**Kick-off: six-axis riveting robot**

Builders of assembly cells for ventilation units and switch cabinets want a robot arm that sets blind rivets. Hand riveting is slow there, and the fitters' wrists suffer. We supply the six-axis arm, the rivet head and whatever the arm stands on. Controller and rivet feeder are separate projects. Plan for 400 a year.

**Work**
- Payload 7 kg, rivet head included; reach 927 mm from the vertical axis to the wrist centre.
- Rivets go downward into work 800 mm above the floor, out to 700 mm from the vertical axis, and level into upright panels.
- Turn at least 150° to either side.
- Twelve rivets a minute, placed within ±0.05 mm.
- Rivets are 3.2 mm, with a 6.5 mm head and a 27 mm mandrel. The feeder blows them singly down a hose of 10 mm outside diameter; where the hose ends is open.

**Must fit**
- The customers' air-over-oil gun, 11 kN, 1.5 kg: neck 32 mm across and 30 mm long, above a 38 mm shoulder.
- Tool flange ISO 9409-1-31.5-4-M5.
- Arm foot: four M10 on a 160 mm square, as some customers have their own tables.
- 200 V, 1 kVA; air at 6 bar.

**Limits**
- At most 110 kg complete, on a floor area of 450 × 450 mm, floor fixings apart.
- Arm sealed to IP67 against coolant mist and swarf; 5 to 40 °C. The head needn't be.
- No loose cables between the arm's foot and its elbow.
- No axis may drop when power fails.
- Customers' fitters must be able to change any motor on site without parting a joint.

**Cost and making**
This is a middle-priced product: cost counts, but a stopped cell costs the customer more. We have turning, milling, grinding, gear cutting, sheet metal, welding and painting, and regular suppliers of castings, forgings, extrusions, mouldings, rubber, electronics and heat treatment.

**Design reasoning**

## What the work asks of the arm

The gun's pull of 11 kN closes between its nose and the rivet, so the arm carries only weight, acceleration and a light push on the work. The hardest static case is 7 kg with the arm stretched level.

The nose hangs 352 mm below the wrist centre (80 to the flange, 272 to the nose). For work at 800 mm, the wrist is therefore at 1152 mm. This height decides what the arm stands on.

## Main choices

| Question | Chosen | Alternative, and why it loses |
|---|---|---|
| Stand | Pedestal, foot at 340 mm | Foot on the floor: the wrist is 822 above the shoulder, so it reaches only 40 + √(887² − 822²) = 373 mm |
| Motors 2 and 3 | In the lower arm, with belts | In line with the joint: motor 144 + reducer 44 = 188 mm before any bearing or cable way; the belted turret barrel is 140 wide |
| Lower arm | Fork: reducer right, bearing left | One-sided: the reducers are closed cups, so the harness has no way through the joint |
| Loading rivets | Presenter on the head | Pick-up station: every rivet costs a trip there and back |

The belts have a price. Motors of 2.13 and 1.62 kg ride 153 and 219 mm from the shoulder, which adds 6.7 N m there.

The links are 445 mm from shoulder to elbow and 442 from elbow to wrist centre. With the 40 mm shoulder offset, that makes 927.

## Six drives

Strain-wave reducers have next to no backlash, which ±0.05 mm needs. Rated torque is motor torque × ratio × 0.8 at most; for axis 2 that is 1.91 × 112 × 0.8 = 171 N m.

| Axis | Motor, overall ratio | Speed, °/s | Rated / peak, N m | Static need, N m |
|---|---|---|---|---|
| 1 turret | 400 W, 95 | 375 | 90 / 281 | none |
| 2 shoulder | 600 W, 112 | 315 | 171 / 395 | 154, estimate to be tested; each 0.1 m that the load lies further out adds 7 |
| 3 elbow | 400 W, 80 | 410 | 81 / 178 | about 66: 7 kg at 0.7 m, 6 kg at 0.3 m |
| 4 roll | 150 W, 75 | 550 | 19 / 44 | 7: 3 kg head at 0.24 m |
| 5 bend | 100 W, 72 | 550 | 18 / 39 | 7, likewise |
| 6 flange | 100 W, 41 | 1000 | 10 / 23 | 3: 3 kg at 0.1 m |

Nine M8 screws on a 45 mm circle carry the shoulder's output by friction: 9 × 25 kN × 0.15 × 22.5 mm = 760 N m, against a peak of 395. Eight M6 at the elbow carry 320 against 178.

Axis 1 has spur gears and a hollow reducer, so the harness rises through its middle. Axis 6 is driven through axis 5 by mitre gears. Its wave generator reaches 8333 rpm, too fast for grease at that size, so this reducer is sealed and has its own oil.

## Getting a rivet under the nose

The rivet drops down a fixed chute into the left finger and hangs there by its head. A 50 mm slide carries both fingers down, which leaves the 27 mm mandrel 6 mm below the nose as they swing in. The slide then rises to a middle stop, with the rivet's head 0.5 mm from the nose. The fingers open unloaded and the gun's suction draws the rivet home.

The 10 mm cylinder gives 47 N down and 40 N up at 6 bar. With the slide up, the fingers end 2 mm above the nose's tip, so they clear flat sheet. An upstand beside the rivet can hit them. How near upstands come in the customers' work is still to be asked; if they come too near, the fingers must wait higher up.

## Materials and processes

| Pieces | Material | Process |
|---|---|---|
| Links and their covers | Aluminium A356, T6 | Sand cast, milled |
| Pedestal | Steel S235 | Laser-cut plate, sawn tube, welded |
| Base plates, motor plates, straps | Steel S235 | Laser cut; all but the bottom plate tapped |
| Trunnions, output ring, wrist shaft and bearing parts, flange | Steel C45 | Turned; seal tracks of shaft and flange hardened and ground |
| Pinion, centre gear | 16MnCr5 | Turned, hobbed, case-hardened |
| Gear case, pulleys, caps, cable tubes | Aluminium 6061 | Turned |
| Rivet-head bracket and presenter | Aluminium 6061 | Mostly milled; some turned or laser cut |
| Gaskets | NBR or closed-cell foam | Die cut |
| Encoder backup board | FR4 | Etched, placed |

At 400 a year, patterns and sand cores suit hollow links better than die-casting tools. Sand casting asks for 1.1° of draft, about 5 mm of wall (3.5 in covers) and 2 mm of stock on machined faces. The seats that share axis 2, 3 or 5 are bored in one holding in each casting, so they line up.

The pedestal is sized for stiffness. Its column is 180 mm square with an 8 mm wall (I = 2.6 × 10⁷ mm⁴). A moment of 395 N m bends it by 0.02 mrad, or 0.02 mm at full reach. Toe clamps on floor anchors hold the plate.

## Bought parts

Motors with brakes and absolute encoders, reducers, belts, mitre gears, bearings, seals, connectors, gun, slide, cylinder, gripper, valves and sensor are bought. The housings of reducers 2, 3, 5 and 6 are made to order, because stock ones are too wide for the links. The motors have standard flanges, but short bodies and collared shafts that are made to order too. That means longer delivery, and customers should hold spares.

## One harness, twisted rather than bent

Fifteen leads and air tubes enter at the rear of the base. They rise through axis 1. All but the two of motor 1 then pass the lower left trunnion, with its 50 mm bore, and run up the lower arm under its left cover. Those for elbow and wrist go on through the upper trunnion, and the wrist's through axis 4. Each of these joints has a fixing on both sides and a loose length between. A loop in the base and a coil in the forearm keep axes 1 and 4 under 360° of twist a metre. No cable inside the arm crosses axis 5.

## Assembly and service

1. Weld and paint the pedestal.
2. Join gear case, reducer 1, motor 1 and turret, lower them into the base, and bolt the base down.
3. Lower the lower arm's fork over the turret; push reducer 2 in from the right and the trunnion from the left.
4. Build wrist and forearm on the bench. Hang the elbow like the shoulder, then add the forearm.
5. Fit the other five motors and their belts, draw in the harness, close the covers, and mount and set the head.

Every motor comes out through a cover. The turret overhangs two corners of motor 1, so these are held by straps whose screws stand beside the motor.

## Check against the brief

| Target | Verdict |
|---|---|
| Reach 927 mm | Met: 40 + 445 + 442 |
| Payload 7 kg with head | To be tested; 154 of 171 N m at the shoulder by estimate, but 172 with the load 0.26 m further out. The arm's own moment must be worked out from the weights of its parts; if the sum stays above 171, axis 2 needs a stronger motor or a higher ratio |
| Work at 800 mm height, 700 mm out | Met with the nose's 70 mm offset turned outward, as the wrist reaches 784. Turned inward, the nose reaches 714, which leaves little room to come down from above |
| Level into upright panels | Reach of the wrist met: bend ±135°, roll ±190°. The rivet is loaded with the gun pointing down; whether suction holds it when level is to be tested |
| Turn 150° each way | Met: 170° |
| Twelve rivets a minute; ±0.05 mm | To be tested |
| Rivet, hose, gun, flange and foot sizes | Met: chute bore 6.8 mm for the 6.5 mm head; socket for the 10 mm hose; clamp 32 mm across and 30 high; four M5 on a 31.5 mm circle; four M10 on a 160 mm square |
| 200 V, 1 kVA; 6 bar | Voltage and air met. Power to be tested: the motors add up to 1750 W, so the controller must limit them together |
| 110 kg; 450 × 450 mm | Met: about 93 kg; 400 × 400 |
| IP67, 5 to 40 °C | To be tested |
| No loose cables to the elbow | Met; from elbow to head, the cell builder adds the hoses and leads |
| No axis drops | Every motor has a brake; holding to be tested |
| Motors changed on site | Missed: the layout lets every motor out, but motors 2 to 6 take their brakes with them, and the arm or its head would fall on the fitter. Before release, the arm must get a support that holds these axes meanwhile. The driven pulleys stay in the arm, and a lock on the shoulder's has to hold only 172 / 80 = 2.2 N m. Still to be worked out is how a lock grips each of the five pulleys with its belt on, and what it is screwed to |
| Middle price | Not costed |

Weak spots I accept:
- With 7 kg on top of the head, the shoulder would need at least 180 N m. The rating therefore includes the head.
- A 7 kg load may be centred at most 0.26 m from axis 5 (18 N m) and 0.14 m from axis 6 (10 N m).
- Reducer 4's own bearing carries the whole forearm, so the controller must keep its tilting moment under 120 N m.
- The lower arm's left hubs and some cover bosses are hard to feed in the mould. The first casting gets an X-ray. Small voids are also possible in base and dome cover. Where a hub or boss turns out porous, the mould needs a riser or chill there before series castings are ordered.
- The spot light hangs on two M3 screws with 4 mm of thread, and needs a shake test.

One weak spot I don't accept: the hard stops only back up the controller, and a hit at full speed may break a lug and let the arm swing on into someone. Before the arm is sold, they need stronger lugs and much longer buffers than the 3 mm pads, to stop it at full speed with 7 kg; the turn beyond 150° can make room for those of axis 1. With arm and wrist stretched and the load centred 0.26 m beyond axis 5, the 7 kg alone bring ½ × 7 kg × (1.187 m × 6.54 rad/s)² = 211 J to that stop. This means 70 kN on average over 3 mm, but 6.6 kN over the 32 mm that 20° of turn give at the pads. Still to be worked out are the energy of the arm itself, buffers and lugs for the peak force, and how much of its range axis 2 can give up for its own buffers. The model doesn't have these changes yet: it still shows the weaker lugs and the 3 mm pads, and it lacks the support for changing motors 2 to 6.

design.py (build123d, millimetres) builds the pieces and their assembly, and ends with product, the parts list, where each made piece names the folder of its shop programs. Its other words: bodies: what moves as one, the first standing still; joins: how the copies of a body hold; joints: a tree, each at 0 in the pose drawn; stops: copies that meet at the end of a range; couples: gears, screws, belts and cables; cables: drawn only; order: each copy with the way it comes from, and how far; show: about six seconds of the product at work; stands: false if it is held, hung or bolted down; mounted: what a wall, door or bench holds; yearly: how many are made in a year; spec: the ratings, loads, sizes and flows of such a product; drives: what moves each axis; tools: tool points with their payload. Part 1 of 5:

FILE: design.py
"""Six-axis arm, 7 kg and 927 mm, with a blind-rivet head, on a welded pedestal."""

import math
from dataclasses import dataclass, replace
from functools import cache

from build123d import *


# ---------------------------------------------------------------- sizes

# Skeleton
SHOULDER_X, SHOULDER_Z = 40, 330
ARM_LENGTH = 445
ROLL_Z = 40
FOREARM_LENGTH = 440
FLANGE_Z = -80
TOOL_TURN = -26

# Foundry and fits
STOCK = 2  # on machined faces
DRAFT = 1.1
SLOPE = math.tan(math.radians(DRAFT))
CAST_GAP = 1.5  # between a cast face and the link that turns beside it
WALL = 5
COVER_WALL = 3.5
GASKET, GASKET_GAP = 1, 0.8  # NBR sheet, squeezed by a fifth
SOFT_GASKET = 1.2  # closed-cell foam under the long covers and the plates of the base, squeezed by a third down to a spacer at each screw
PLAY = 0.04  # off every pilot
TIGHT = 0.02  # a ball bearing is tight on one ring, and slides on the other
LEAD_IN = 0.5

# Metric screws
PITCH = {3: 0.5, 4: 0.7, 5: 0.8, 6: 1, 8: 1.25, 10: 1.5}
CLEARANCE = {3: 3.4, 4: 4.5, 5: 5.5, 6: 6.6, 8: 9, 10: 12}
COUNTERBORE = {3: 6.5, 4: 8, 5: 10, 10: 22}
CAP_HEAD = {3: (5.5, 2.5), 4: (7, 3), 5: (8.5, 4), 6: (10, 5), 8: (13, 6), 10: (16, 8)}  # ISO 4762: across, key
BUTTON_HEAD = {3: (5.7, 2), 4: (7.6, 2.5)}  # ISO 7380: across, key
WASHERS = {6: (6.4, 12, 1.6), 8: (8.4, 16, 1.6), 10: (10.5, 20, 2)}  # ISO 7089: bore, outside, thickness
SPACERS = {3: (3.2, 5, GASKET_GAP), 4: (4.2, 6, GASKET_GAP)}

# Pedestal
PLATE_T = 20
FLOOR_PLATE, TOP_PLATE = 400, 300
COLUMN, COLUMN_LENGTH, COLUMN_R = 180, 300, 12
COLUMN_WALL = 8
GUSSET_H, GUSSET_W, GUSSET_T, GUSSET_LAND = 200, 100, 15, 2
FOOT_Z = COLUMN_LENGTH + 2 * PLATE_T

# Base, from the middle of its foot
FOOT_SIDE, FOOT_R, FOOT_T, FOOT_RELIEF, FOOT_LUG = 194, 18, 15, 6, 54
FOOT_BOLTS = 160
DATUM, DATUM_W = 98, 54
NECK_R, NECK_Z, BASE_TOP = 81, 182, 197.5
SCALLOP, SCALLOP_R = 62, 14
BOX_Y, BOX_TOP, BOX_R, BOX_X = 62, 187, 46, -94
BASE_COVER_T, PANEL_T = 4, 3
PANEL_W, PANEL_H, PANEL_Z = 100, 118, 83
PLUG_Z, PORT_Z = 65, 116
BASE_PORTS_Y, BASE_SOCKET_Y = (31, 7), -26
DECK_Z, DECK_T = 124, 10
HATCH_D, BOTTOM_PLATE_D, BOTTOM_PLATE_T = 126, 152, 2

# Turret, on axis 1 from the foot
TURRET_Z, RING_TOP = 198.5, 250
DOME_H, DOME_LEDGE, TURRET_Y = 130, RING_TOP + 0.3, 51
DOME_X, DOME_LEAN = -66, 24  # the cover's joint is one plane
BARREL_R, BARREL_Y = 62, 70
TURRET_PAD_Z, TURRET_PAD_Y = 234, 82.5
MOTOR_1_Z, CASE_D, CASE_H, CASE_STEP, CASE_DECK = 208, 150, 30, 20, 11
STRAP_W, STRAP_T, STRAP_REACH = 12, 5, 18
TURRET_FLOOR = 12
POCKET_WALL = 11  # round reducer 2: it feeds the seal's rim and the stops from the web
STOP_1_R, STOP_1_W, DOG_X, DOG_END = 91, 11, 84, 98
STOP_2_R, STOP_PIN_R = 71, 72
STOP_2_BOSSES, STOP_2_PINS = (203, 275), (124, 74)
STOP_PAD, STOP_SLEEVE = (12, 9, 3), (12.8, 17, 8)  # polyurethane buffers

# Lower arm, from axis 2; its outline runs round these circles: x, z, radius (hollow if negative)
BOW = -37
ARM_OUTLINE = ((0, 0, 62), (160, 144, -150), (260, 276, -250), (0, ARM_LENGTH, 52), (216, 276, 300), (146, 91, 230))
ARM_Y, ARM_COVER_Y, ARM_CROWN, ARM_COVER_RECESS = 95.2, 114.5, 41, 12
ARM_SEAT_Y, HUB_Y, HUB_R = 80, 65.5, 51.5
# Half of each fork: y, z, direction into the metal, then length and depth of the rear and of the front rounding
UPPER_FORK = ((0, 265, -90, 47, 56, 47, 56), (30, 271, -67.5, 47, 55, 47, 55), (56, 288, -45, 45, 42, 45, 42), (73, 314, -22.5, 30, 18, 30, 18),
              (79, 344, 0, 13, 11, 13, 11), (79, 375, 0, 11, 10, 11, 10), (79, 406, 0, 11, 10, 11, 10), (79, 437, 0, 9, 8, 9, 8), (79, 470, 0, 8, 7, 8, 7), (79, 505, 0, 8, 7, 8, 7))
LOWER_FORK = ((0, 97, 90, 12, 9, 60, 44), (26, 97, 90, 12, 9, 60, 44), (51, 96, 80, 12, 9, 58, 42), (68, 87, 42, 12, 11, 34, 24),
              (73, 66, 0, 12, 12, 13, 12), (73, 40, 0, 12, 12, 12, 11), (73, 14, 0, 12, 12, 12, 11), (73, -12, 0, 12, 11, 12, 11), (73, -40, 0, 12, 11, 12, 11), (73, -70, 0, 12, 11, 12, 11))
ARM_COVER_HOLES = ((-50, 430), (-71, 340), (-78, 170), (-60, 2), (31, 54), (4, 170), (4, 288), (34, 405))
MOTOR_2_Z, MOTOR_3_Z = 148, 215.5  # belts of 425 and 565
CLIP_Z, CLIP_Y, CLIP_REACH, CLIP_THREAD = (112, 246), 87.5, 16, 9.5
HARNESS_Y = 98

# Elbow, from axis 3
ELBOW_Y, ELBOW_HUB_Y, ELBOW_HUB_R = 58, 64, 55
ELBOW_TOP, ELBOW_BOTTOM, ELBOW_FLAT = 100, -51, 40
ELBOW_WAIST_X, ELBOW_NECK_X, ELBOW_NECK_R, ELBOW_NOSE = -8, 46, 53, 70.5
ELBOW_JOINT_X, ELBOW_LEAN = -67, 11
ELBOW_BARS = ((-23, 43, 7), (32, 41, 8))  # x, y of the holes, end radius
ELBOW_PAD_Z = 103
ELBOW_COVER_SIDE = ((-40, 104), (-74, 90, 8), (-102, 46, 12), (-107, 20, 60), (-108, -14, 40), (-94, -47, 12), (-60, -57))
ELBOW_PANEL_X, ELBOW_PANEL_Z, ELBOW_PANEL_LEAN = -88, 68, 32.5
ELBOW_PORTS, ELBOW_SOCKET = ((-23, 14), (-23, 0), (-23, -14)), (25, -2)
BULKHEAD_X, BULKHEAD_T = 36, 8
MOTOR_4_X, MOTOR_4_Z = 4, -23.6  # belt of 225

# Forearm, from the wrist centre
TUBE_R, TUBE_X = 49, ELBOW_NOSE + 1 - FOREARM_LENGTH
FLARE_X, FORE_BOX_X, FORE_TAPER_X = -258, -200, -85
FORE_Z, FORE_Y, CHEEK_Y = 52, 41, 36
FORE_COVER_X, FORE_COVER_EDGE, FORE_COVER_Y = -249, 45, 54.3
NOSE_X, NOSE_Z = -62, 8
FORE_COVER_HOLES = ((-243, 0), (-111, 43), (-111, -43), (-21, 35), (-21, -35))
FORE_SIDE_PADS, FORE_TOP_PAD = (-229, -38), -149
FORE_PLUGS = ((-195, -21), (-183, -21))
MOTOR_5_X, MOTOR_6_X, WRIST_MOTOR_Y = -111, -162, 33  # belts of 288 and 384

# Wrist, from its centre
WRIST_R, WRIST_Y = 39, 31
WRIST_WAIST, WRIST_BLOCK_Y, WRIST_BLOCK_Z = 33, 21, -37
WRIST_PAD_LEAN, MARK_6_TURN, OIL_PLUGS = 10, 30, ((0, 0), (-7, -13))
HEAD_R, HEAD_FLAT, HEAD_TOP, HEAD_END = 36, 34.5, -42, -76
REDUCER_5_Y, REDUCER_6_Z, CARTRIDGE_Y = 36.5, -66, -25
WRIST_WEB, CARTRIDGE_PILOT = 4.5, 36
FLANGE_D, FLANGE_RECESS, FLANGE_CIRCLE, FLANGE_PIN, FLANGE_T = 40, 20, 31.5, 5, 10  # ISO 9409-1-31.5-4-M5

# Gears, trunnions and cable tubes
MODULE, PINION_TEETH, GEAR_TEETH, GEAR_W, BACKLASH = 1, 28, 52, 10, 0.06
MOTOR_1_X = -MODULE * (PINION_TEETH + GEAR_TEETH) / 2
MITRE_TEETH, MITRE_FACE, MITRE_BACK = 20, 5, 20
TRUNNION_D, TRUNNION_T, TRUNNION_PILOT, TRUNNION_NECK, TRUNNION_BORE = 88, 5, 70, 11, 50
TUBE_1_D, TUBE_1_BORE, TUBE_1_PILOT = 30, 27, 32
TUBE_4_D, TUBE_4_BORE, TUBE_4_HEAD = 18, 16, 22

# Harness: across the bundle in the base, below and above motors 2 and 3, and in axis 4; the posts that it is tied to
BUNDLE_D = (19.8, 18, 15, 9.6)
POST_D, POST_LENGTH, POST_THREAD, TIE_W = 8, 65, 5, 4.8
BASE_TIE_Z, TURRET_TIE_X, ELBOW_TIE_Y, ELBOW_TIE_Z = 54, 9, 30, 10
FORE_CLIP_X, FORE_CLIP_Y, FORE_CLIP_Z, FORE_CLIP_H, FORE_CLIP_LUG = -212, 3.5, 28, 7, 10
BASE_LOOP, ROLL_COIL = 58, 33  # from axes 1 and 4 to the middle of the bundle
BUSH_BORES = {TUBE_1_BORE: 24, TUBE_4_BORE: 14}
GUIDE, GUIDE_X, GUIDE_SEAT = (22, 25, 30), 3, 5  # a sleeve that keeps the bundle off motor 1: bore, outside, length

# Backup board and cell on the back of the connector panel
BOARD_W, BOARD_H, BOARD_T, BOARD_R, BOARD_Z = 72, 20, 1.6, 2, 94.5
BOARD_HOLES = ((-16, 0), (0, 0), (16, 0))
STANDOFF_D, STANDOFF_H = 5, 8
CELL_D, CELL_LENGTH, CELL_H = 14.3, 50, 15

# Rivet head, from the flange face
DISC_D, DISC_T = 72, 10
RIB_X, RIB_T, RIB_END = -20, 10, -90
TOOL_PLATE_X, TOOL_PLATE_T, TOOL_PLATE_W, TOOL_PLATE_END = 22, 10, 42, -129
ADAPTER_END, ADAPTER_EAR_Y, ADAPTER_EAR_Z = -170, 32, -144
CLAMP_X, CLAMP_END, CLAMP_Y, CLAMP_TOP, CLAMP_H = 42, 92, 26, -98, 30
GUN_X, GUN_D, GUN_NECK, GUN_TIP = 70, 38, 32, -272
HANDLE_Z, HANDLE_RISE, HANDLE_LENGTH = -165, 10, 138
BOOSTER_D, BOOSTER_LENGTH = 78, 88
BOOSTER_SPIGOT = 24
BAR_W, BAR_Y, BAR_T, BAR_TOP, BAR_END = 15, -7, 12, -68, -200
LINK_T, CYLINDER_X, CYLINDER_Y = 6, 99, 9  # the corners of the cylinder's hexagon turn 0.5 clear of the slide
SLIDE_TOP, SLIDE_END, SLIDE_X, FEED_STROKE = -132, -218, 128, 50
GRIPPER_Z, FINGER_END = -256, -270
LEFT_SWING, RIGHT_SWING = 52, 20  # the left finger waits under the chute, whose hose passes beside the gun
LEFT_FINGER_T, RIGHT_FINGER_T = 9, 6
CHUTE_TOP, CHUTE_D, CHUTE_BORE, HOSE_D = -217, 10, 6.8, 10
RIVET_D, RIVET_HEAD_T = 3.2, 1  # ISO 15977: head 6.5 across, mandrel 27 long
NOSEPIECE_D, NOSEPIECE_H, NOSEPIECE_THREAD, MANDREL_BORE = 10, 3, 6, 2.2  # its mouth is as wide as the shank, and 25 mm2 of anvil back the head
HAND_OVER = GRIPPER_Z + RIVET_HEAD_T + 0.5 - GUN_TIP  # the middle stop of the feed: the rivet's head stays 0.5 clear of the nose
SENSOR_PIVOT_Z, SENSOR_ARM, SENSOR_DROOP, SENSOR_SLOT_R = -163, 85, 51, 12


# ---------------------------------------------------------------- drawing aids

CUT, KEEP = Mode.SUBTRACT, Mode.INTERSECT
WAYS = {"+X": (1, 0, 0), "-X": (-1, 0, 0), "+Y": (0, 1, 0), "-Y": (0, -1, 0), "+Z": (0, 0, 1), "-Z": (0, 0, -1)}
LEFT, RIGHT = 1, -1


def on(way, x=0, y=0, z=0):
    """A work plane through a point, looking along an axis."""
    return Plane((x, y, z), x_dir=(0, 1, 0) if way[1] == "X" else (1, 0, 0), z_dir=WAYS[way])


def flank(side, y, x=0, z=0):
    """A work plane that looks out of the left or right side."""
    return on("+Y" if side == LEFT else "-Y", x, side * y, z)


def seen(side, points):
    """Points given as x, z, as they lie on that side's work plane."""
    return tuple((x, -side * z) for x, z in points)


def leaning(x, z, lean):
    """A work plane that looks to the rear and upward."""
    back, up = polar(1, lean)
    return Plane((x, 0, z), x_dir=(0, -1, 0), z_dir=(-back, 0, up))


def radial(r, angle, z):
    """A work plane that looks away from the z axis."""
    return Plane((*polar(r, angle), z), z_dir=(*polar(1, angle), 0))


def flipped(at):
    return Plane(at.origin, at.x_dir, -at.z_dir)


def polar(r, angle, x=0, y=0):
    return x + r * math.cos(math.radians(angle)), y + r * math.sin(math.radians(angle))


def circle_of(d, count, start=0):
    return tuple(polar(d / 2, start + 360 * k / count) for k in range(count))


def corners(w, h, x=0, y=0):
    return tuple((x + i * w / 2, y + j * h / 2) for i, j in ((-1, -1), (1, -1), (1, 1), (-1, 1)))


def shape(points):
    """A face inside points (x, y), or (x, y, radius) where the corner is round."""
    with BuildSketch() as sketch:
        with BuildLine():
            Polyline(*(p[:2] for p in points), close=True)
        make_face()
        for x, y, radius in (p for p in points if len(p) == 3):
            fillet(sketch.vertices().sort_by_distance((x, y, 0))[0], radius)
    return sketch.face()


def oblong(x0, x1, y0, y1, r=0):
    return shape([(*p, r) if r else p for p in ((x0, y0), (x1, y0), (x1, y1), (x0, y1))])


def discs(d, points=((0, 0),)):
    with BuildSketch() as sketch:
        with Locations(*points):
            Circle(d / 2)
    return sketch.sketch


def slots(length, width, points=((0, 0),), rotation=0):
    with BuildSketch() as sketch:
        with Locations(*points):
            SlotOverall(length, width, rotation)
    return sketch.sketch


def hexagon(flats):
    with BuildSketch() as sketch:
        RegularPolygon(flats / 2, 6, major_radius=False)
    return sketch.sketch


def wrap(circles, inset=0):
    """The face inside a string laid anticlockwise round circles (x, y, radius)."""
    circles = [(Vector(x, y), r - inset) for x, y, r in circles]
    runs = []
    for (a, ra), (b, rb) in zip(circles, circles[1:] + circles[:1]):
        way = (b - a).normalized().rotate(Axis.Z, math.degrees(math.asin((ra - rb) / (b - a).length)))
        out = Vector(way.Y, -way.X)
        runs.append((a + out * ra, b + out * rb, way))
    with BuildSketch() as sketch:
        with BuildLine():
            for (start, end, way), following in zip(runs, runs[1:] + runs[:1]):
                Line(start, end)
                TangentArc(end, following[0], tangent=way)
        make_face()
    return sketch.face()


def pad(faces, low, high, at=Plane.XY, taper=0, mode=Mode.ADD):
    """Extrudes a sketch from one height over a work plane to another."""
    with BuildSketch(at.offset(low)) as sketch:
        add(faces)
    extrude(sketch.sketch, amount=high - low, taper=taper, mode=mode)


def parted(faces, half, at=Plane.XZ, taper=DRAFT, mode=Mode.ADD):
    """Extrudes a sketch both ways from the parting, with draft."""
    for end in (half, -half):
        pad(faces, 0, end, at, taper, mode)


def gable(z, half, x0, x1):
    """Gives the stock on a top pad its draft: it falls from the parting to z at each side."""
    pad(shape([(-half, z), (0, z + half * SLOPE), (half, z), (half, z + 5), (-half, z + 5)]), x0, x1, Plane.YZ, mode=CUT)


def turn(profile, at=Plane.XY, mode=Mode.ADD):
    """Revolves a profile of (radius, height) about a work plane's normal."""
    with BuildSketch(Plane(at.origin, at.x_dir, -at.y_dir)) as sketch:
        add(shape(profile) if isinstance(profile, (list, tuple)) else profile)
    revolve(sketch.sketch, Axis(at.origin, at.z_dir), mode=mode)


def sleeve(bore, d, low, high, at=Plane.XY, mode=Mode.ADD):
    turn([(bore / 2, low), (d / 2, low), (d / 2, high), (bore / 2, high)], at, mode)


def blend(radius, where=lambda middle: True):
    """Rounds the corners in which the last feature meets the rest."""
    fillet([edge for edge in edges(Select.NEW) if where(edge.center())], radius)


def chain(at, *runs):
    """A closed loft section on a work plane: runs of three points are arcs, and straight lines join the runs."""
    edges = []
    for run, following in zip(runs, runs[1:] + runs[:1]):
        if len(run) == 3:
            edges.append(Edge.make_three_point_arc(*(at.from_local_coords(p) for p in run)))
        edges.append(Edge.make_line(at.from_local_coords(run[-1]), at.from_local_coords(following[0])))
    return Wire(edges)


def both_sides(runs):
    """Runs on the +x side of a section, followed by their mirror images."""
    return [*runs, *([(-x, y) for x, y in reversed(run)] for run in reversed(runs) if run[0][0] or run[-1][0])]


def all_round(runs):
    """Runs in a section's first quarter, mirrored into all four."""
    below = [[(x, -y) for x, y in reversed(run)] for run in reversed(runs) if run[0][1] or run[-1][1]]
    return both_sides([*below, *runs])


# ---------------------------------------------------------------- machined features


@dataclass(frozen=True)
class Holes:
    """Holes into a face; kind: drill, tap, ream or spot-face. above: metal that stands over the face; sink: a counterbore through it."""
    name: str
    face: Plane
    points: tuple
    d: float
    depth: float
    kind: str = "drill"
    through: bool = True
    above: float = 0
    sink: float = 0
    fine: float = 0

    @property
    def pitch(self):
        return self.fine or PITCH[self.d]

    @property
    def drill(self):
        return round(self.d - 0.2, 1) if self.kind == "ream" else round(self.d - self.pitch if self.kind == "tap" else self.d, 2)

    @property
    def drill_depth(self):
        return self.depth + (0.15 if self.through else 2.5 * self.pitch if self.kind == "tap" else 1 * (self.kind == "ream"))

    def room(self):
        top, r, core, deep = self.above + 0.01, self.d / 2, self.drill / 2, -self.drill_depth
        mouth = [(self.sink / 2, top), (self.sink / 2, 0), (r, 0)] if self.sink else [(r, top)]
        step = [(r, -self.depth), (core, -self.depth)] if core < r else []
        end = [(r, deep), (0, deep)] if self.through or self.kind == "spot-face" else [*step, (core, deep), (0, deep - core * math.tan(math.radians(20)))]
        with BuildPart() as hole:
            turn([(0, top), *mouth, *end])
        return [self.face * Pos(*p) * hole.solid() for p in self.points]

    def threads(self):
        return [dict(thread(self.d, self.face.from_local_coords(p), self.face.from_local_coords((*p, -self.depth)), self.pitch)) for p in self.points]


@dataclass(frozen=True)
class Seat:
    """A stepped bore: steps of (diameter, depth); fits are bored to size and have a lead-in; faced: the stock comes off the face to this diameter.
    in_line: this fit is finished from the far side, in one holding with the seat that shares its axis."""
    name: str
    face: Plane
    steps: tuple
    fits: tuple = ()
    faced: float = 0
    in_line: float = 0

    def lead_ins(self):
        """Diameter and depth of each mouth that is chamfered."""
        before = ((1000, 0), *self.steps)
        return [(d, top) for (wide, top), (d, _) in zip(before, self.steps) if d in self.fits and wide - d > 9]

    def room(self):
        high = STOCK + 0.5 if self.faced else 0.01
        profile, top = [(0, high), (self.faced / 2, high), (self.faced / 2, 0)] if self.faced else [(0, high)], 0 if self.faced else -high
        for d, depth in self.steps:
            led_in = any(d == wide for wide, _ in self.lead_ins())
            profile += [(d / 2 + LEAD_IN, -top), (d / 2, -top - LEAD_IN)] if led_in else [(d / 2, -top)]
            profile.append((d / 2, -depth))
            top = depth
        with BuildPart() as bore:
            turn([*profile, (0, -top)], self.face)
        return [bore.solid()]


@dataclass(frozen=True)
class Skim:
    """A milled flat: what stands over the face inside x0, x1, y0, y1 comes off; r is the cutter's radius."""
    name: str
    face: Plane
    area: tuple
    r: float = 25
    height: float = STOCK + 0.5

    def room(self):
        with BuildPart() as flat:
            pad(oblong(*self.area, self.r), 0, self.height, self.face)
        return [flat.solid()]


@dataclass(frozen=True)
class Screws:
    """A screwed joint: the heads bear on the face, and the thread begins one grip under it."""
    standard: str
    d: int
    length: int
    face: Plane
    points: tuple
    grip: float

    @property
    def bought(self):
        return f"{self.standard} M{self.d}x{self.length}"

    def clear(self, face=None, above=0, depth=None):
        return Holes(f"for M{self.d} screws", face or self.face, self.points, CLEARANCE[self.d], depth or self.grip, above=above, sink=COUNTERBORE[self.d] if above else 0)

    def tapped(self, face=None, through=0):
        depth = through or round(self.length - self.grip + 2 * PITCH[self.d], 1)
        return Holes(f"for M{self.d} screws", face or self.face.offset(-self.grip), self.points, self.d, depth, "tap", bool(through))


def thread(d, start, end, pitch=None, male=False):
    return {"male": male, "d": d, "pitch": pitch or PITCH[d], "from": list(start), "to": list(end)}


def machine(features):
    add([room for feature in features for room in feature.room()], mode=CUT)


CAP, BUTTON, SUNK, GRUB = "ISO4762", "ISO7380", "ISO10642", "ISO4026"
CENTRE = ((0, 0),)


# ---------------------------------------------------------------- bought units


@dataclass(frozen=True)
class Frame:
    """A servo motor's flange and shaft, and the timing belt that goes with it."""
    side: float
    corner_d: float
    flange_t: float
    pilot: float
    circle: float
    screw: int
    shaft: float
    collar_z: float
    key: float
    key_proud: float
    end_screw: int
    hub: float  # length of a pulley on the shaft
    cap_t: float
    cap_boss: float
    pitch: float
    belt_w: float
    belt_t: float
    groove_r: float
    groove_depth: float
    tooth_r: float
    rim_t: float

    @property
    def keyway(self):
        """From the axis to the floor of a hub's keyway."""
        return self.shaft / 2 + self.key_proud + 0.2

    @property
    def belt_z(self):
        """From the motor's flange to the middle of the belt."""
        return self.collar_z + (self.hub + self.rim_t) / 2

    def tip_r(self, teeth):
        """Outside radius of an HTD pulley."""
        return round(teeth * self.pitch / 2 / math.pi - {3: 0.38, 5: 0.57}[self.pitch], 2)


FRAME_60 = Frame(side=60, corner_d=79, flange_t=7, pilot=50, circle=70, screw=5, shaft=14, collar_z=13, key=5, key_proud=2, end_screw=5,
                 hub=12, cap_t=2, cap_boss=2, pitch=5, belt_w=9, belt_t=1.7, groove_r=1.6, groove_depth=2.2, tooth_r=0.5, rim_t=1.5)
FRAME_60_WIDE = replace(FRAME_60, collar_z=8.5, hub=18, belt_w=15)
FRAME_40 = Frame(side=40, corner_d=53, flange_t=4, pilot=30, circle=46, screw=4, shaft=8, collar_z=7.5, key=2, key_proud=0.8, end_screw=3,
                 hub=8, cap_t=1, cap_boss=1.5, pitch=3, belt_w=6, belt_t=1.2, groove_r=0.9, groove_depth=1.3, tooth_r=0.3, rim_t=0.8)
# Between its flanges a pulley is 1.2 wider than a 6 mm belt, and 1.5 wider than the others
GROOVE_FLARE, RIM_FLARE = 7, 10
LONGEST_TOOTH = {3: 7.3, 5: 14.8}  # by the pitch: what the flutes of its cutter reach
MOTOR_PILOT_H = 2.5
MOTOR_PLUG, PLUG_TONGUE = 7, 3.5
# Width and height of each plug's tongue, and the side on which its socket lies
PLUGS = {"Power plug": (14, 10, RIGHT), "Wrist power plug": (6, 8, RIGHT), "Encoder plug": (6, 8, LEFT)}


@dataclass(frozen=True)
class Motor:
    """A robot servo: standard flange, with a short body and a collared shaft made to order."""
    watts: int
    top_rpm: int
    frame: Frame
    stator: float
    brake: float
    encoder: float
    encoder_d: float
    grams: tuple  # stator, rotor, brake, encoder

    @property
    def bought(self):
        return f"AC servo motor 200 V {self.watts} W, 3000 rpm rated, {self.top_rpm} at most, {self.frame.side} frame, with 24 V brake and absolute encoder"

    @property
    def plugs(self):
        return "Wrist power plug" if self.frame is FRAME_40 else "Power plug", "Encoder plug"

    def socket(self, k):
        """The mouth of the power socket (0) or of the encoder socket (1); both look along +x."""
        width, _, side = PLUGS[self.plugs[k]]
        return on("+X", 8, side * (width / 2 + 2), -self.stator - self.brake - self.encoder / 2)


MOTOR_600 = Motor(600, 6000, FRAME_60_WIDE, stator=96, brake=28, encoder=20, encoder_d=40, grams=(1150, 420, 480, 80))
MOTOR_400 = Motor(400, 6000, FRAME_60, stator=68, brake=28, encoder=20, encoder_d=40, grams=(760, 300, 480, 80))
MOTOR_150 = Motor(150, 7000, FRAME_40, stator=52, brake=19, encoder=13, encoder_d=36, grams=(335, 105, 170, 40))
MOTOR_100 = Motor(100, 7000, FRAME_40, stator=40, brake=19, encoder=13, encoder_d=36, grams=(260, 80, 170, 40))


@dataclass(frozen=True)
class Reducer:
    """A strain-wave unit with its crossed-roller bearing. The hollow ones are stock units. Stock housings are too wide for the other links,
    so the gear maker builds those to order: a stock cup and wave generator, in a circular spline that is flange and housing too."""
    size: int
    ratio: int
    flange_d: float
    flange_t: float
    body_d: float
    length: float  # from the flange's seat to the far mounting face
    grams: tuple  # flanged ring, far ring, wave generator
    output_d: float = 0
    spigot: float = 0
    shaft: float = 0
    bore: float = 0
    runs: str = "greased for life"
    bearings: tuple = ()  # of the input shaft, the one at its driven end first: number, and z of the lower face
    neck_d: float = 0

    @property
    def cup_d(self):
        """The size is the flexspline's diameter in tenths of an inch."""
        return round(2.54 * self.size, 1)

    @property
    def bought(self):
        kind = f"hollow shaft {self.bore}" if self.bore else "input shaft on two ball bearings"
        return f"strain wave reducer size {self.size}, {self.ratio}:1, {kind}, crossed-roller bearing, {self.runs}"


REDUCER_1 = Reducer(32, 50, flange_d=142, flange_t=22, body_d=110, length=54, shaft=45, bore=36, grams=(1350, 1150, 600), runs="with grease outlet")
REDUCER_2 = Reducer(32, 80, flange_d=110, flange_t=8, body_d=90, length=44, output_d=72, spigot=24, grams=(920, 660, 470), bearings=((6904, -2), (6901, -32)))
REDUCER_3 = Reducer(25, 80, flange_d=90, flange_t=8, body_d=70, length=34, output_d=56, spigot=16, grams=(510, 300, 260), bearings=((6804, 0), (6901, -27)))
REDUCER_4 = Reducer(17, 50, flange_d=80, flange_t=18, body_d=60, length=38, shaft=25, bore=19, grams=(360, 270, 160))
REDUCER_5 = Reducer(20, 50, flange_d=70, flange_t=3.5, body_d=58, length=18.5, output_d=40, spigot=12, grams=(230, 110, 60), bearings=((6801, -2.5), (688, -16)))  # short cup
# Axis 6 turns its wave generator at up to 8333 rpm; the size bears 7300 in grease and 10000 in oil. The unit is sealed at both shafts and filled
# to the middle of the wave generator with the flange down, so balls and teeth dip in any attitude. Its output bearing has its own grease.
REDUCER_6 = Reducer(17, 50, flange_d=60, flange_t=18, body_d=48, length=4, output_d=38, spigot=FLANGE_RECESS, grams=(210, 105, 45), runs="sealed, with its own oil",
                    bearings=((6801, 39), (6801, 24)), neck_d=26)  # short cup
REDUCERS = {1: REDUCER_1, 2: REDUCER_2, 3: REDUCER_3, 4: REDUCER_4, 5: REDUCER_5, 6: REDUCER_6}

# Bore, outside, width
TRUNNION_BEARING, WRIST_BEARING, SHAFT_BEARING = (60, 78, 10), (25, 37, 7), (10, 19, 5)
INPUT_BEARINGS = {688: (8, 16, 5), 6801: (12, 21, 5), 6901: (12, 24, 6), 6804: (20, 32, 7), 6904: (20, 37, 9)}
INPUT_SEAL, ABUTMENT = (12, 21, 4), 1  # a shoulder stands this high against its bearing ring
SEALS = {1: (TUBE_1_D, 37, 4), 2: (REDUCER_2.body_d, 105, 10), 3: (REDUCER_3.body_d, 85, 8), 4: (REDUCER_4.flange_d, 90, 5), 5: (REDUCER_5.body_d, 64, 4), 6: (FLANGE_D, 62, 6)}
CASE_RING = (117, 1.5)
NECK_SEAL, TURRET_RING = (146, 156, 5), (146, 2.5)  # the gear case turns in the first; the second, squeezed by a fifth, seals it into the turret
TRUNNION_SEAL, SHAFT_SEAL = (TRUNNION_PILOT, 90, 6), (12, 16, 3)
SHIM, WAVE_WASHER = (10.1, 12.8, 1), (15, 18.7, 0.3)
WAVES, WAVE_FREE, WAVE_GAP = 3, 1.7, 1  # the washer's waves, and its height free and fitted
# Teeth on the motor's pulley and on the driven one
PULLEYS = {2: (20, 28), 3: (20, 20), 4: (26, 39), 5: (18, 26), 6: (22, 18)}
PORT_THREAD, SOCKET_THREAD = 10, 20  # both with a pitch of 1


# ---------------------------------------------------------------- where links and units lie

FOOT = Pos(0, 0, FOOT_Z)
SHOULDER = FOOT * Pos(SHOULDER_X, 0, SHOULDER_Z)
ELBOW = SHOULDER * Pos(0, 0, ARM_LENGTH)
WRIST = ELBOW * Pos(FOREARM_LENGTH, 0, ROLL_Z)
TOOL = WRIST * Pos(0, 0, FLANGE_Z) * Rot(0, 0, TOOL_TURN)

# In the base and turret
BASE_JOINT = leaning(BOX_X, 0, 0)
BASE_COVER = BASE_JOINT.offset(GASKET_GAP)
PANEL = leaning(BOX_X - 2 * GASKET_GAP - BASE_COVER_T, PANEL_Z, 0)
BOTTOM_PLATE = Plane.XY.offset(FOOT_RELIEF - GASKET_GAP - BOTTOM_PLATE_T)
BOARD = on("+X", PANEL.origin.X + STANDOFF_H, 0, BOARD_Z)
CELL_CLIP = Plane(BOARD.offset(BOARD_T).location * Rot(0, 0, 90))
CELL = on("-Y", CELL_CLIP.origin.X + CELL_H, CELL_LENGTH / 2, BOARD_Z)
CASE = Plane.XY.offset(MOTOR_1_Z - CASE_H)
GEAR_Z = CASE_H - FRAME_60.collar_z - FRAME_60.hub
DOME_JOINT = leaning(DOME_X, RING_TOP, DOME_LEAN)
DOME_COVER = DOME_JOINT.offset(GASKET_GAP)
TURRET_POST = on("+Z", TURRET_TIE_X + (BUNDLE_D[0] + POST_D) / 2, 0, CASE_H)
BASE_POST = on("+X", PANEL.origin.X, 0, BASE_TIE_Z - (BUNDLE_D[0] + POST_D) / 2)
STRAPS = [Plane(Pos(*polar(FRAME_60.circle / 2, 45 * side, MOTOR_1_X), CASE_H - STRAP_T) * Rot(0, 0, 135 * side)) for side in (LEFT, RIGHT)]
STOP_PADS = [flank(side, STOP_1_W / 2, (DOG_X + DOG_END) / 2, TURRET_Z - 0.5 - STOP_PAD[1] / 2) for side in (LEFT, RIGHT)]
# In the lower arm
REDUCER_SEATS = {2: flank(RIGHT, ARM_SEAT_Y), 3: flank(RIGHT, ARM_SEAT_Y, 0, ARM_LENGTH)}
TRUNNION_SEATS = (flank(LEFT, BARREL_Y + TRUNNION_NECK - 1), flank(LEFT, ELBOW_HUB_Y + TRUNNION_NECK - 1, 0, ARM_LENGTH))
ARM_COVERS = {side: flank(side, ARM_Y + GASKET_GAP) for side in (LEFT, RIGHT)}
# In the elbow
ELBOW_JOINT = leaning(ELBOW_JOINT_X, 0, ELBOW_LEAN)
ELBOW_COVER = ELBOW_JOINT.offset(GASKET_GAP)
ELBOW_PANEL = leaning(ELBOW_PANEL_X, ELBOW_PANEL_Z, ELBOW_PANEL_LEAN)
ROLL_SEAT = on("+X", BULKHEAD_X + REDUCER_4.length, 0, ROLL_Z)
# The roll pulley has no flange: the motor's pulley guides the belt, which runs between the set screws and the free end, 2 from it
ROLL_FACE, ROLL_BELT, ROLL_GRUB, ROLL_FLAT = 14.5, 9.5, 3.5, REDUCER_4.shaft / 2 - 1
ROLL_PULLEY = on("-X", MOTOR_4_X + FRAME_40.belt_z + ROLL_BELT, 0, ROLL_Z)
ELBOW_POST = on("-X", BULKHEAD_X - BULKHEAD_T, ELBOW_TIE_Y, ELBOW_TIE_Z + (BUNDLE_D[2] + POST_D) / 2)
# In the forearm and wrist
FORE_SEAT = on("-X", ROLL_SEAT.origin.X - FOREARM_LENGTH)
FORE_COVERS = {side: flank(side, FORE_Y + GASKET_GAP) for side in (LEFT, RIGHT)}
FORE_CLIP = Plane((FORE_CLIP_X, FORE_CLIP_Y, FORE_CLIP_Z), WAYS["-Z"], WAYS["+Y"])
CARTRIDGE = on("-Y", y=CARTRIDGE_Y)
CARTRIDGE_T, CARTRIDGE_D = 3.5, 53
WRIST_PAD = Plane.XY.rotated((0, WRIST_PAD_LEAN, 0))

MOTORS = {
    1: ("turret", MOTOR_400, FOOT * on("-Z", MOTOR_1_X, 0, MOTOR_1_Z).location),
    2: ("lower arm", MOTOR_600, SHOULDER * flank(RIGHT, ARM_SEAT_Y, BOW, MOTOR_2_Z).location * Rot(0, 0, 90)),
    3: ("lower arm", MOTOR_400, SHOULDER * flank(RIGHT, ARM_SEAT_Y, BOW, MOTOR_3_Z).location * Rot(0, 0, 90)),
    4: ("elbow", MOTOR_150, ELBOW * on("+X", MOTOR_4_X, 0, MOTOR_4_Z).location * Rot(0, 0, 90)),
    5: ("forearm", MOTOR_100, WRIST * flank(LEFT, WRIST_MOTOR_Y, MOTOR_5_X).location * Rot(0, 0, -90)),
    6: ("forearm", MOTOR_100, WRIST * flank(RIGHT, WRIST_MOTOR_Y, MOTOR_6_X).location * Rot(0, 0, 90)),
}
MOTOR_AT = {axis: place for axis, (_, _, place) in MOTORS.items()}
# The driven shafts, level with their motors' flanges
DRIVEN_AT = {2: SHOULDER * REDUCER_SEATS[2].location, 3: SHOULDER * REDUCER_SEATS[3].location, 4: ELBOW * on("+X", MOTOR_4_X, 0, ROLL_Z).location,
             5: WRIST * flank(LEFT, WRIST_MOTOR_Y).location, 6: WRIST * flank(RIGHT, WRIST_MOTOR_Y).location * Rot(0, 0, 180 / MITRE_TEETH)}
PLATE_AT = {axis: MOTOR_AT[axis] * Rot(0, 0, angle) for axis, angle in zip(PULLEYS, (-90, -90, 90, 0, 0))}
PINION_TURN = Rot(0, 0, 180 / PINION_TEETH)


# ---------------------------------------------------------------- screwed joints

FOOT_SEAT = FOOT_T - 1.5
FOOT_SCREWS = Screws(CAP, 10, 30, on("+Z", z=FOOT_SEAT + WASHERS[10][2]), corners(FOOT_BOLTS, FOOT_BOLTS), FOOT_SEAT + WASHERS[10][2])  # on washers, at 48 N m
FOOT_DOWELS, FOOT_DOWEL_SEAT = ((86, 56), (-86, -56)), 10  # they stand on the floors of blind holes
BASE_COVER_SCREWS = Screws(BUTTON, 4, 10, BASE_COVER.offset(BASE_COVER_T), ((0, 180), (55, 108), (-55, 108), (55, 18), (-55, 18), (0, 17)), BASE_COVER_T + GASKET_GAP)
PANEL_SCREWS = Screws(CAP, 4, 8, on("+Z", z=PANEL_T), corners(86, 102), PANEL_T + GASKET_GAP)
PLUG_SCREWS = Screws(BUTTON, 3, 8, on("+Z", 0, PLUG_Z - PANEL_Z, PANEL_T + 5), corners(56, 55), 5)
BOTTOM_SCREWS = Screws(BUTTON, 4, 10, flipped(BOTTOM_PLATE), circle_of(140, 6), BOTTOM_PLATE_T + GASKET_GAP)
DOME_SCREWS = (Screws(CAP, 4, 12, on("+Z", z=4.2), ((-37.5, 11), (37.5, 11)), 5),  # further apart, to clear the motor
               Screws(CAP, 4, 16, on("+Z", z=9.2), ((-26.5, 114), (26.5, 114)), 10))
ARM_COVER_SCREWS = {side: Screws(CAP, 4, 12, on("+Z", z=4), seen(side, ARM_COVER_HOLES), 4 + GASKET_GAP) for side in (LEFT, RIGHT)}
ELBOW_COVER_SCREWS = Screws(CAP, 4, 20, on("+Z", z=12.2), ((-48, -43), (48, -43), (-39, 93), (39, 93)), 12.2 + GASKET_GAP)
FORE_COVER_SCREWS = Screws(CAP, 3, 8, on("+Z", z=2.2), FORE_COVER_HOLES, 2.2 + GASKET_GAP)

# Inside
BOARD_SCREWS = Screws(CAP, 3, 6, on("+Z", z=BOARD_T), BOARD_HOLES[::2], BOARD_T)
CELL_CLIP_T = 1.2
CELL_SCREW = Screws(BUTTON, 3, 8, on("+Z", z=CELL_CLIP_T), CENTRE, CELL_CLIP_T + BOARD_T)
EARTH_SCREW = Screws(CAP, 4, 6, on("-Z", -18, -33, DECK_Z - DECK_T - 0.8), CENTRE, 0.8)
TUBE_SCREWS = Screws(CAP, 4, 12, on("-Z", z=DECK_Z - DECK_T - 4), circle_of(42, 3), 4)
DECK_SCREWS = Screws(CAP, 5, 20, on("-Z", z=DECK_Z - DECK_T), circle_of(100, 12), DECK_T)
RING_1 = circle_of(132, 12, 195)
RING_SCREWS = Screws(CAP, 5, 60, flipped(CASE).offset(REDUCER_1.flange_t), RING_1[1:11], REDUCER_1.flange_t + CASE_H)
CASE_SCREWS = replace(RING_SCREWS, length=30, points=RING_1[::11], grip=REDUCER_1.flange_t)
GEAR_SCREWS = Screws(CAP, 3, 16, on("+Z", z=GEAR_W), circle_of(40.5, 6), GEAR_W)
FLANGE_SCREWS = {
    2: Screws(CAP, 5, 16, on("+Z", z=REDUCER_2.flange_t), circle_of(100, 16, 2.8), REDUCER_2.flange_t),  # the belt runs between their heads
    3: Screws(CAP, 4, 16, on("+Z", z=REDUCER_3.flange_t), circle_of(81, 12), REDUCER_3.flange_t),
    4: Screws(CAP, 3, 25, on("-Z", z=-REDUCER_4.flange_t), circle_of(74, 12), REDUCER_4.flange_t),
    5: Screws(BUTTON, 3, 8, on("+Z", z=REDUCER_5.flange_t), circle_of(64, 8), REDUCER_5.flange_t),
    6: Screws(CAP, 3, 25, on("-Z"), circle_of(54, 8, 22.5), REDUCER_6.flange_t),
}
# The outputs of axes 2 and 3, as x, z: a dowel, then nine screws on a steel ring and eight on washers; all pass straight through the trunnion bearing.
# At 25 and 14 kN a screw, friction alone carries 760 and 320 N m. The two dowels of axis 5 alone carry a jam of 55 N m, with 81 MPa on the web.
OUTPUT_PLACES, OUTPUT_WEB = {2: circle_of(45, 10), 3: circle_of(38, 9, -66)}, {2: 9, 3: 7}
OUTPUT_DOWELS = {2: (8, 24, OUTPUT_PLACES[2][:1]), 3: (6, 16, OUTPUT_PLACES[3][:1]), 5: (5, 10, circle_of(30, 2, 90))}  # across, long, where
# Each m6 dowel is pressed into the web of its bare casting, on an anvil through the opposite bore, until half of it stands out. It slides into the reducer.
DOWEL_PRESS, DOWEL_END_ROOM = 0.02, 1  # the webs are reamed P7
OUTPUT_RING_D, OUTPUT_RING_T = TRUNNION_BEARING[0] - 2, 4
OUTPUT_SCREWS = {
    **{axis: Screws(CAP, d, length, on("-Z", z=-REDUCERS[axis].length - OUTPUT_WEB[axis] - washer), seen(LEFT, OUTPUT_PLACES[axis][1:]), OUTPUT_WEB[axis] + washer)
       for axis, d, length, washer in ((2, 8, 25, OUTPUT_RING_T), (3, 6, 16, WASHERS[6][2]))},
    4: Screws(CAP, 3, 14, on("-Z", z=-REDUCER_4.length - BULKHEAD_T), circle_of(54, 12, 15), BULKHEAD_T),
    5: Screws(BUTTON, 4, 10, on("-Z", z=-REDUCER_5.length - WRIST_WEB), circle_of(26, 6), WRIST_WEB),
    6: Screws(CAP, 3, 12, on("-Z", z=-REDUCER_6.length - 6.5), tuple(polar(15, a + b) for a in (90, 180, 270) for b in (-15, 15)), 6.5),
}
REDUCER_AT = {1: FOOT * CASE.location, 2: DRIVEN_AT[2], 3: DRIVEN_AT[3], 4: ELBOW * ROLL_SEAT.location, 5: WRIST * flank(LEFT, REDUCER_5_Y).location, 6: WRIST * Pos(0, 0, REDUCER_6_Z)}
STOP_POINTS = tuple(polar(STOP_PIN_R, a) for a in STOP_2_PINS)
STOP_SCREWS = Screws(CAP, 8, 10, flank(LEFT, -BARREL_Y - CAST_GAP), seen(LEFT, STOP_POINTS), 0)  # sleeves on their heads stop axis 2, a degree past its range
TRUNNION_SCREWS = Screws(BUTTON, 4, 12, on("+Z", z=TRUNNION_T), circle_of(79.5, 6, 30), TRUNNION_T)

CARTRIDGE_SCREWS = Screws(BUTTON, 3, 10, on("+Z", z=CARTRIDGE_T), circle_of(46, 6), CARTRIDGE_T)
CLIP_SCREWS = Screws(BUTTON, 4, 8, flank(LEFT, CLIP_Y + 1), seen(LEFT, [(BOW + CLIP_REACH, z) for z in CLIP_Z]), 1)
FORE_CLIP_SCREW = replace(CLIP_SCREWS, face=FORE_CLIP.offset(CLIP_SCREWS.grip), points=((CLIP_REACH, 0),))
MOTOR_PLATE_T = {FRAME_60: 5, FRAME_60_WIDE: 5, FRAME_40: 4}
MOTOR_SCREWS = {f: Screws(CAP, f.screw, f.flange_t + t, on("-Z", z=-f.flange_t), circle_of(f.circle, 4, 45), f.flange_t) for f, t in MOTOR_PLATE_T.items()}
# The turret overhangs the front corners of motor 1. Each gets a strap on the bench, whose screw stands beside the motor, under the dome cover.
MOTOR_1_SCREWS = replace(MOTOR_SCREWS[FRAME_60], length=14, points=MOTOR_SCREWS[FRAME_60].points[1:3])
CORNER_SCREWS = replace(MOTOR_SCREWS[FRAME_60], points=MOTOR_SCREWS[FRAME_60].points[::3])
STRAP_SCREW = Screws(CAP, 4, 12, on("+Z", z=STRAP_T), ((STRAP_REACH, 0),), STRAP_T)
PLATE_SCREWS = {f: Screws(CAP, 4, 10, on("+Z", z=t), ((-25, 0), (25, 0)), t) if f is FRAME_40 else Screws(CAP, 4, 12, on("+Z", z=t), corners(73, 16, 0, -8), t) for f, t in MOTOR_PLATE_T.items()}
PLATE_4_SCREWS = replace(PLATE_SCREWS[FRAME_40], face=on("-Z"))
END_SCREWS = {f: Screws(SUNK, f.end_screw, length, on("+Z", z=f.collar_z + f.hub + f.cap_t), CENTRE, f.cap_t + f.cap_boss + 0.3) for f, length in zip(MOTOR_PLATE_T, (12, 12, 8))}
MITRE_HUB_D = 16
ROLL_GRUBS = tuple(Screws(GRUB, 4, 5, on(way, z=ROLL_GRUB).offset(ROLL_FLAT + 5), CENTRE, 0) for way in ("+X", "+Y"))
SHAFT_FLAT = 3.5
MITRE_GRUB = Screws(GRUB, 3, 4, on("+X", SHAFT_FLAT + 4, 0, MITRE_BACK - 3.5), CENTRE, 0)

# On the rivet head
PLATE_FACE, BAR_X = TOOL_PLATE_X + TOOL_PLATE_T, CLAMP_END + BAR_W / 2
CLAMP_Z = CLAMP_TOP - CLAMP_H / 2
DISC_SCREWS = Screws(CAP, 5, 12, on("-Z", z=-4.5), circle_of(FLANGE_CIRCLE, 4, 45), 4.5)
HANGER_SCREWS = Screws(CAP, 5, 16, on("+Z", z=-5.5), tuple((TOOL_PLATE_X + TOOL_PLATE_T / 2, y) for y in (-11, 11)), DISC_T - 5.5)
RIB_TOP_SCREW = Screws(CAP, 4, 14, on("+Z", z=-4.5), ((RIB_X + 4.5, 0),), DISC_T - 4.5)
RIB_SCREWS = Screws(CAP, 4, 14, on("+X", PLATE_FACE - 4.5), tuple((0, z) for z in (-19, -29.5, -40, -58)), TOOL_PLATE_T - 4.5)
ADAPTER_SCREWS = Screws(CAP, 5, 25, leaning(TOOL_PLATE_X + 5, CLAMP_Z, 0), corners(28, 16), CLAMP_X - TOOL_PLATE_X - 5)
CLAMP_SCREWS = Screws(CAP, 4, 16, on("+X", GUN_X + 8, 0, CLAMP_Z), corners(41, 16), 8.5)
BAR_SCREWS = Screws(CAP, 4, 16, on("+X", CLAMP_END + 10, BAR_Y, CLAMP_Z), ((0, -8), (0, 8)), 10)
# The cap lies on the gun's neck, and two dowels square the bar to it; a pin pressed into the cylinder's lug clocks the chute holder by its fork
BAR_DOWEL, BAR_DOWELS = (3, 8), ((3, 12), (-3, -12))
FORK_PIN, FORK_X, FORK_Y = (4, 32), 89.5, -10
SLIDE_SCREWS = Screws(CAP, 3, 16, leaning(CLAMP_END + 4, 0, 0), ((-BAR_Y, -145), (-BAR_Y, -180)), BAR_W - 4)
VALVE_SCREWS = Screws(CAP, 3, 12, flank(RIGHT, BAR_T / 2 - BAR_Y - 3.5, BAR_X, BAR_TOP), ((0, -6), (0, -18)), BAR_T - 3.5)
LUG_SCREWS = Screws(CAP, 3, 12, on("-Z", BAR_X, BAR_Y, BAR_END - LINK_T), ((-3.5, 0), (3.5, 0)), LINK_T)
YOKE_SCREWS = Screws(CAP, 3, 12, on("-Z", SLIDE_X - 6.5, 0, SLIDE_END - LINK_T), ((0, -5), (0, 5)), LINK_T)
FEED_PLATE_T = 4
# These are tightened with the fingers shut on a setting pin that stands in the nosepiece
FEED_SCREWS = Screws(BUTTON, 3, 8, on("+X", SLIDE_X + FEED_PLATE_T), corners(10, 48, 0, GRIPPER_Z + 24), FEED_PLATE_T)
# Both jaws turn on one pin under the cylinder. Each is drawn along -x from it; shut, they hold the rivet under the nose.
JAW_PIN = Pos(CYLINDER_X, CYLINDER_Y, GRIPPER_Z)
JAW_REACH, JAW_SHUT = math.hypot(CYLINDER_X - GUN_X, CYLINDER_Y), math.degrees(math.atan2(CYLINDER_Y, CYLINDER_X - GUN_X))
JAW_SWING = {LEFT: LEFT_SWING, RIGHT: RIGHT_SWING}
JAW_AT = {side: JAW_PIN * Rot(0, 0, JAW_SHUT - side * swing) for side, swing in JAW_SWING.items()}
JAW_T, POCKET_W = 3, RIVET_D + 0.2
FINGER_T = {LEFT: LEFT_FINGER_T, RIGHT: RIGHT_FINGER_T}
FINGER_FACES = {LEFT: flank(LEFT, -LEFT_FINGER_T / 2), RIGHT: flank(RIGHT, LEFT_FINGER_T / 2 + 0.1)}
FINGER_SCREWS = {side: Screws(BUTTON, 3, 8, face.offset(FINGER_T[side] + JAW_T), seen(side, ((-12.5, -3), (-12.5, 6))), JAW_T) for side, face in FINGER_FACES.items()}
CHUTE_AT = Pos((JAW_AT[LEFT] * Pos(-JAW_REACH, 0, 0.5)).position)
NOSE_D = 21
HOLDER_TOP = -226  # a ring on the nose carries the chute
HOLDER_SCREW = Screws(GRUB, 3, 4, on("-Y", GUN_X, -NOSE_D / 2 - 4, HOLDER_TOP - LINK_T / 2), CENTRE, 0)
SENSOR_LINK_T = 4
SENSOR_LINK = Plane(flank(LEFT, ADAPTER_EAR_Y, (PLATE_FACE + CLAMP_X) / 2, SENSOR_PIVOT_Z).location * Rot(0, 0, 180 - SENSOR_DROOP))
SLOT_ANGLE = 90 + SENSOR_DROOP
PIVOT_SCREWS = Screws(CAP, 4, 12, on("+Z", z=SENSOR_LINK_T), ((0, 0), polar(SENSOR_SLOT_R, SLOT_ANGLE)), SENSOR_LINK_T)
LIGHT_SCREWS = Screws(CAP, 3, 8, on("+Z", z=SENSOR_LINK_T), ((38, 0), (50, 0)), SENSOR_LINK_T)
SENSOR_STUD = on("+Z", SENSOR_ARM, 0, SENSOR_LINK_T)


def within(outer, inner):
    """A work plane that is given on another one."""
    return Plane(outer.location * inner.location)


def under(outer, screws, through=0):
    """The tapped holes for screws whose piece lies on a work plane."""
    return screws.tapped(within(outer, screws.face).offset(-screws.grip), through)


def dimple(face, d=3):
    """One of a pair of zero marks: with the two in line, the axis stands at its zero"""
    return Holes("zero mark", face, CENTRE, d, 0.6, "spot-face", False, above=0.5)


def key_slot(floor, x0, x1):
    """One of a pair of zero marks: with a 4 mm key in both, the axis stands at its zero."""
    return Skim("slot of the zero mark", floor, (x0, x1, -2, 2), 1.5, 3)

# ---------------------------------------------------------------- what is machined on each piece

GREASE_ANGLE, GREASE_Z = 19, (185.5, 167)
GREASE_PLUG, GREASE_HEAD = 5, (12, 2)  # short and low: the gear case turns behind the upper one, and the dog of axis 1 passes in front of it
GREASE_SEATS = [radial(r, GREASE_ANGLE, z) for r, z in zip((NECK_R - 0.5, NECK_R + 1), GREASE_Z)]
GREASE_FACES = tuple(Holes("for a grease plug", seat.offset(3), CENTRE, GREASE_HEAD[0] + 1, 3, "spot-face", False) for seat in GREASE_SEATS)
GREASE_HOLES = tuple(Holes("for a grease plug", seat, CENTRE, 8, 7, "tap", fine=1) for seat in GREASE_SEATS)
GREASE_TURN = 11  # with axis 1 this far to the right, the inlet of the gear case is behind the upper plug, and the outlet of reducer 1 behind the lower
BEARING_SEAT = TRUNNION_BEARING[1] - TIGHT
BEARING_STEPS = (TRUNNION_SEAL[1:], (BEARING_SEAT, TRUNNION_BEARING[2] + 7), (TRUNNION_BEARING[1] - 6, 21))
BEARING_FITS = (TRUNNION_SEAL[1], BEARING_SEAT)


def output_holes(axis, face):
    """The holes in the web that reducer 2 or 3 drives."""
    screws, places, depth = OUTPUT_SCREWS[axis], OUTPUT_PLACES[axis], OUTPUT_WEB[axis] + STOCK
    return replace(screws, points=places[1:]).clear(face, depth=depth), Holes("for the dowel", face, places[:1], OUTPUT_DOWELS[axis][0] - DOWEL_PRESS, depth, "ream")


TOP_PLATE_CUTS = (FOOT_SCREWS.tapped(on("+Z", z=PLATE_T), PLATE_T), Holes("for the dowels", on("+Z", z=PLATE_T), FOOT_DOWELS, 6, FOOT_DOWEL_SEAT, "ream", False))

BASE_CUTS = (
    Skim("feet", on("-Z"), (-150, 150, -110, 110)),
    *(Skim("datum face", on("-Z", z=FOOT_T).rotated((0, 0, angle)), (DATUM, DATUM + 14, -DATUM_W / 2 - 8, DATUM_W / 2 + 8), 6, FOOT_T - FOOT_RELIEF + 0.5) for angle in (0, -90)),
    Seat("face for the bottom plate", on("-Z", z=FOOT_RELIEF), (), faced=BOTTOM_PLATE_D + 2),
    Seat("underside of the deck", DECK_SCREWS.face, (), faced=112),
    EARTH_SCREW.tapped(),
    FOOT_SCREWS.clear(on("-Z"), depth=FOOT_T),
    Holes("for the dowels", on("-Z"), tuple((x, -y) for x, y in FOOT_DOWELS), 6, 7, "ream", False),
    BOTTOM_SCREWS.tapped(through=FOOT_T - FOOT_RELIEF),
    Seat("seat of the neck seal", on("+Z", z=BASE_TOP), (NECK_SEAL[1:],), (NECK_SEAL[1],), 2 * NECK_R + 4),
    key_slot(on("+Z", z=BASE_TOP - 3.5), -STOP_1_R - 2, -NECK_R - 1),
    Seat("seat of reducer 1", on("+Z", z=DECK_Z + 3), ((REDUCER_1.body_d, 3), (TUBE_1_PILOT, DECK_T + 4)), (REDUCER_1.body_d, TUBE_1_PILOT)),
    DECK_SCREWS.clear(on("+Z", z=DECK_Z)),
    TUBE_SCREWS.tapped(on("+Z", z=DECK_Z), DECK_T),
    Holes("for the foot bolts", on("+Z", z=FOOT_T), FOOT_SCREWS.points, COUNTERBORE[10], FOOT_T - FOOT_SEAT, "spot-face", False),
    Skim("face for the cover", BASE_JOINT, (-BOX_Y - 3, BOX_Y + 3, -14, BOX_TOP + 14), 10, 4),
    BASE_COVER_SCREWS.tapped(),
    *GREASE_FACES,
    *GREASE_HOLES,
)

CASE_TOP = on("+Z", z=CASE_H)
CASE_PLUG, OUTLET_PLUG = (Screws(GRUB, 5, 6, radial(d / 2 - 0.5, GREASE_ANGLE + GREASE_TURN, z - CASE.origin.Z), CENTRE, 0) for d, z in zip((NECK_SEAL[0], REDUCER_1.flange_d), GREASE_Z))
CASE_PORT, OUTLET_PORT = ((plug.tapped(plug.face.offset(0.5)), Holes("for the grease", plug.face.offset(0.5), CENTRE, 3, 16)) for plug in (CASE_PLUG, OUTLET_PLUG))
CASE_CUTS = (
    Seat("pilot of motor 1", on("+Z", MOTOR_1_X, 0, CASE_H), ((FRAME_60.pilot, 3), (34, CASE_DECK + 0.5)), (FRAME_60.pilot,)),
    MOTOR_1_SCREWS.tapped(on("+Z", MOTOR_1_X, 0, CASE_H)),
    *(Skim("pocket for a motor strap", at, (-STRAP_W / 2 - 0.5, STRAP_REACH + STRAP_W / 2 + 0.5, -STRAP_W / 2 - 0.5, STRAP_W / 2 + 0.5), 5, STRAP_T + 0.5) for at in STRAPS),
    *(under(at, STRAP_SCREW, CASE_DECK - STRAP_T) for at in STRAPS),
    *(Holes("for the tip of a motor screw", at, CENTRE, COUNTERBORE[3], 1, "spot-face", False) for at in STRAPS),
    Seat("seat of the guide sleeve", on("+Z", GUIDE_X, 0, CASE_H), ((GUIDE[1], GUIDE_SEAT), (GUIDE[0] + 1, CASE_DECK - SEALS[1][2] + 0.5)), (GUIDE[1],)),
    RING_SCREWS.clear(CASE_TOP, depth=CASE_H),
    CASE_SCREWS.tapped(on("-Z")),
    Holes("for the harness post", TURRET_POST, CENTRE, POST_THREAD, CASE_DECK, "tap"),
    *CASE_PORT,
)
STRAP_CUTS = (replace(CORNER_SCREWS, points=CENTRE).tapped(STRAP_SCREW.face, STRAP_T),)

WEB_2_Y = ARM_SEAT_Y - REDUCER_2.length
TURRET_MARK = dimple(on("+X", SHOULDER_X + BARREL_R - 0.7, 4 - BARREL_Y, SHOULDER_Z))
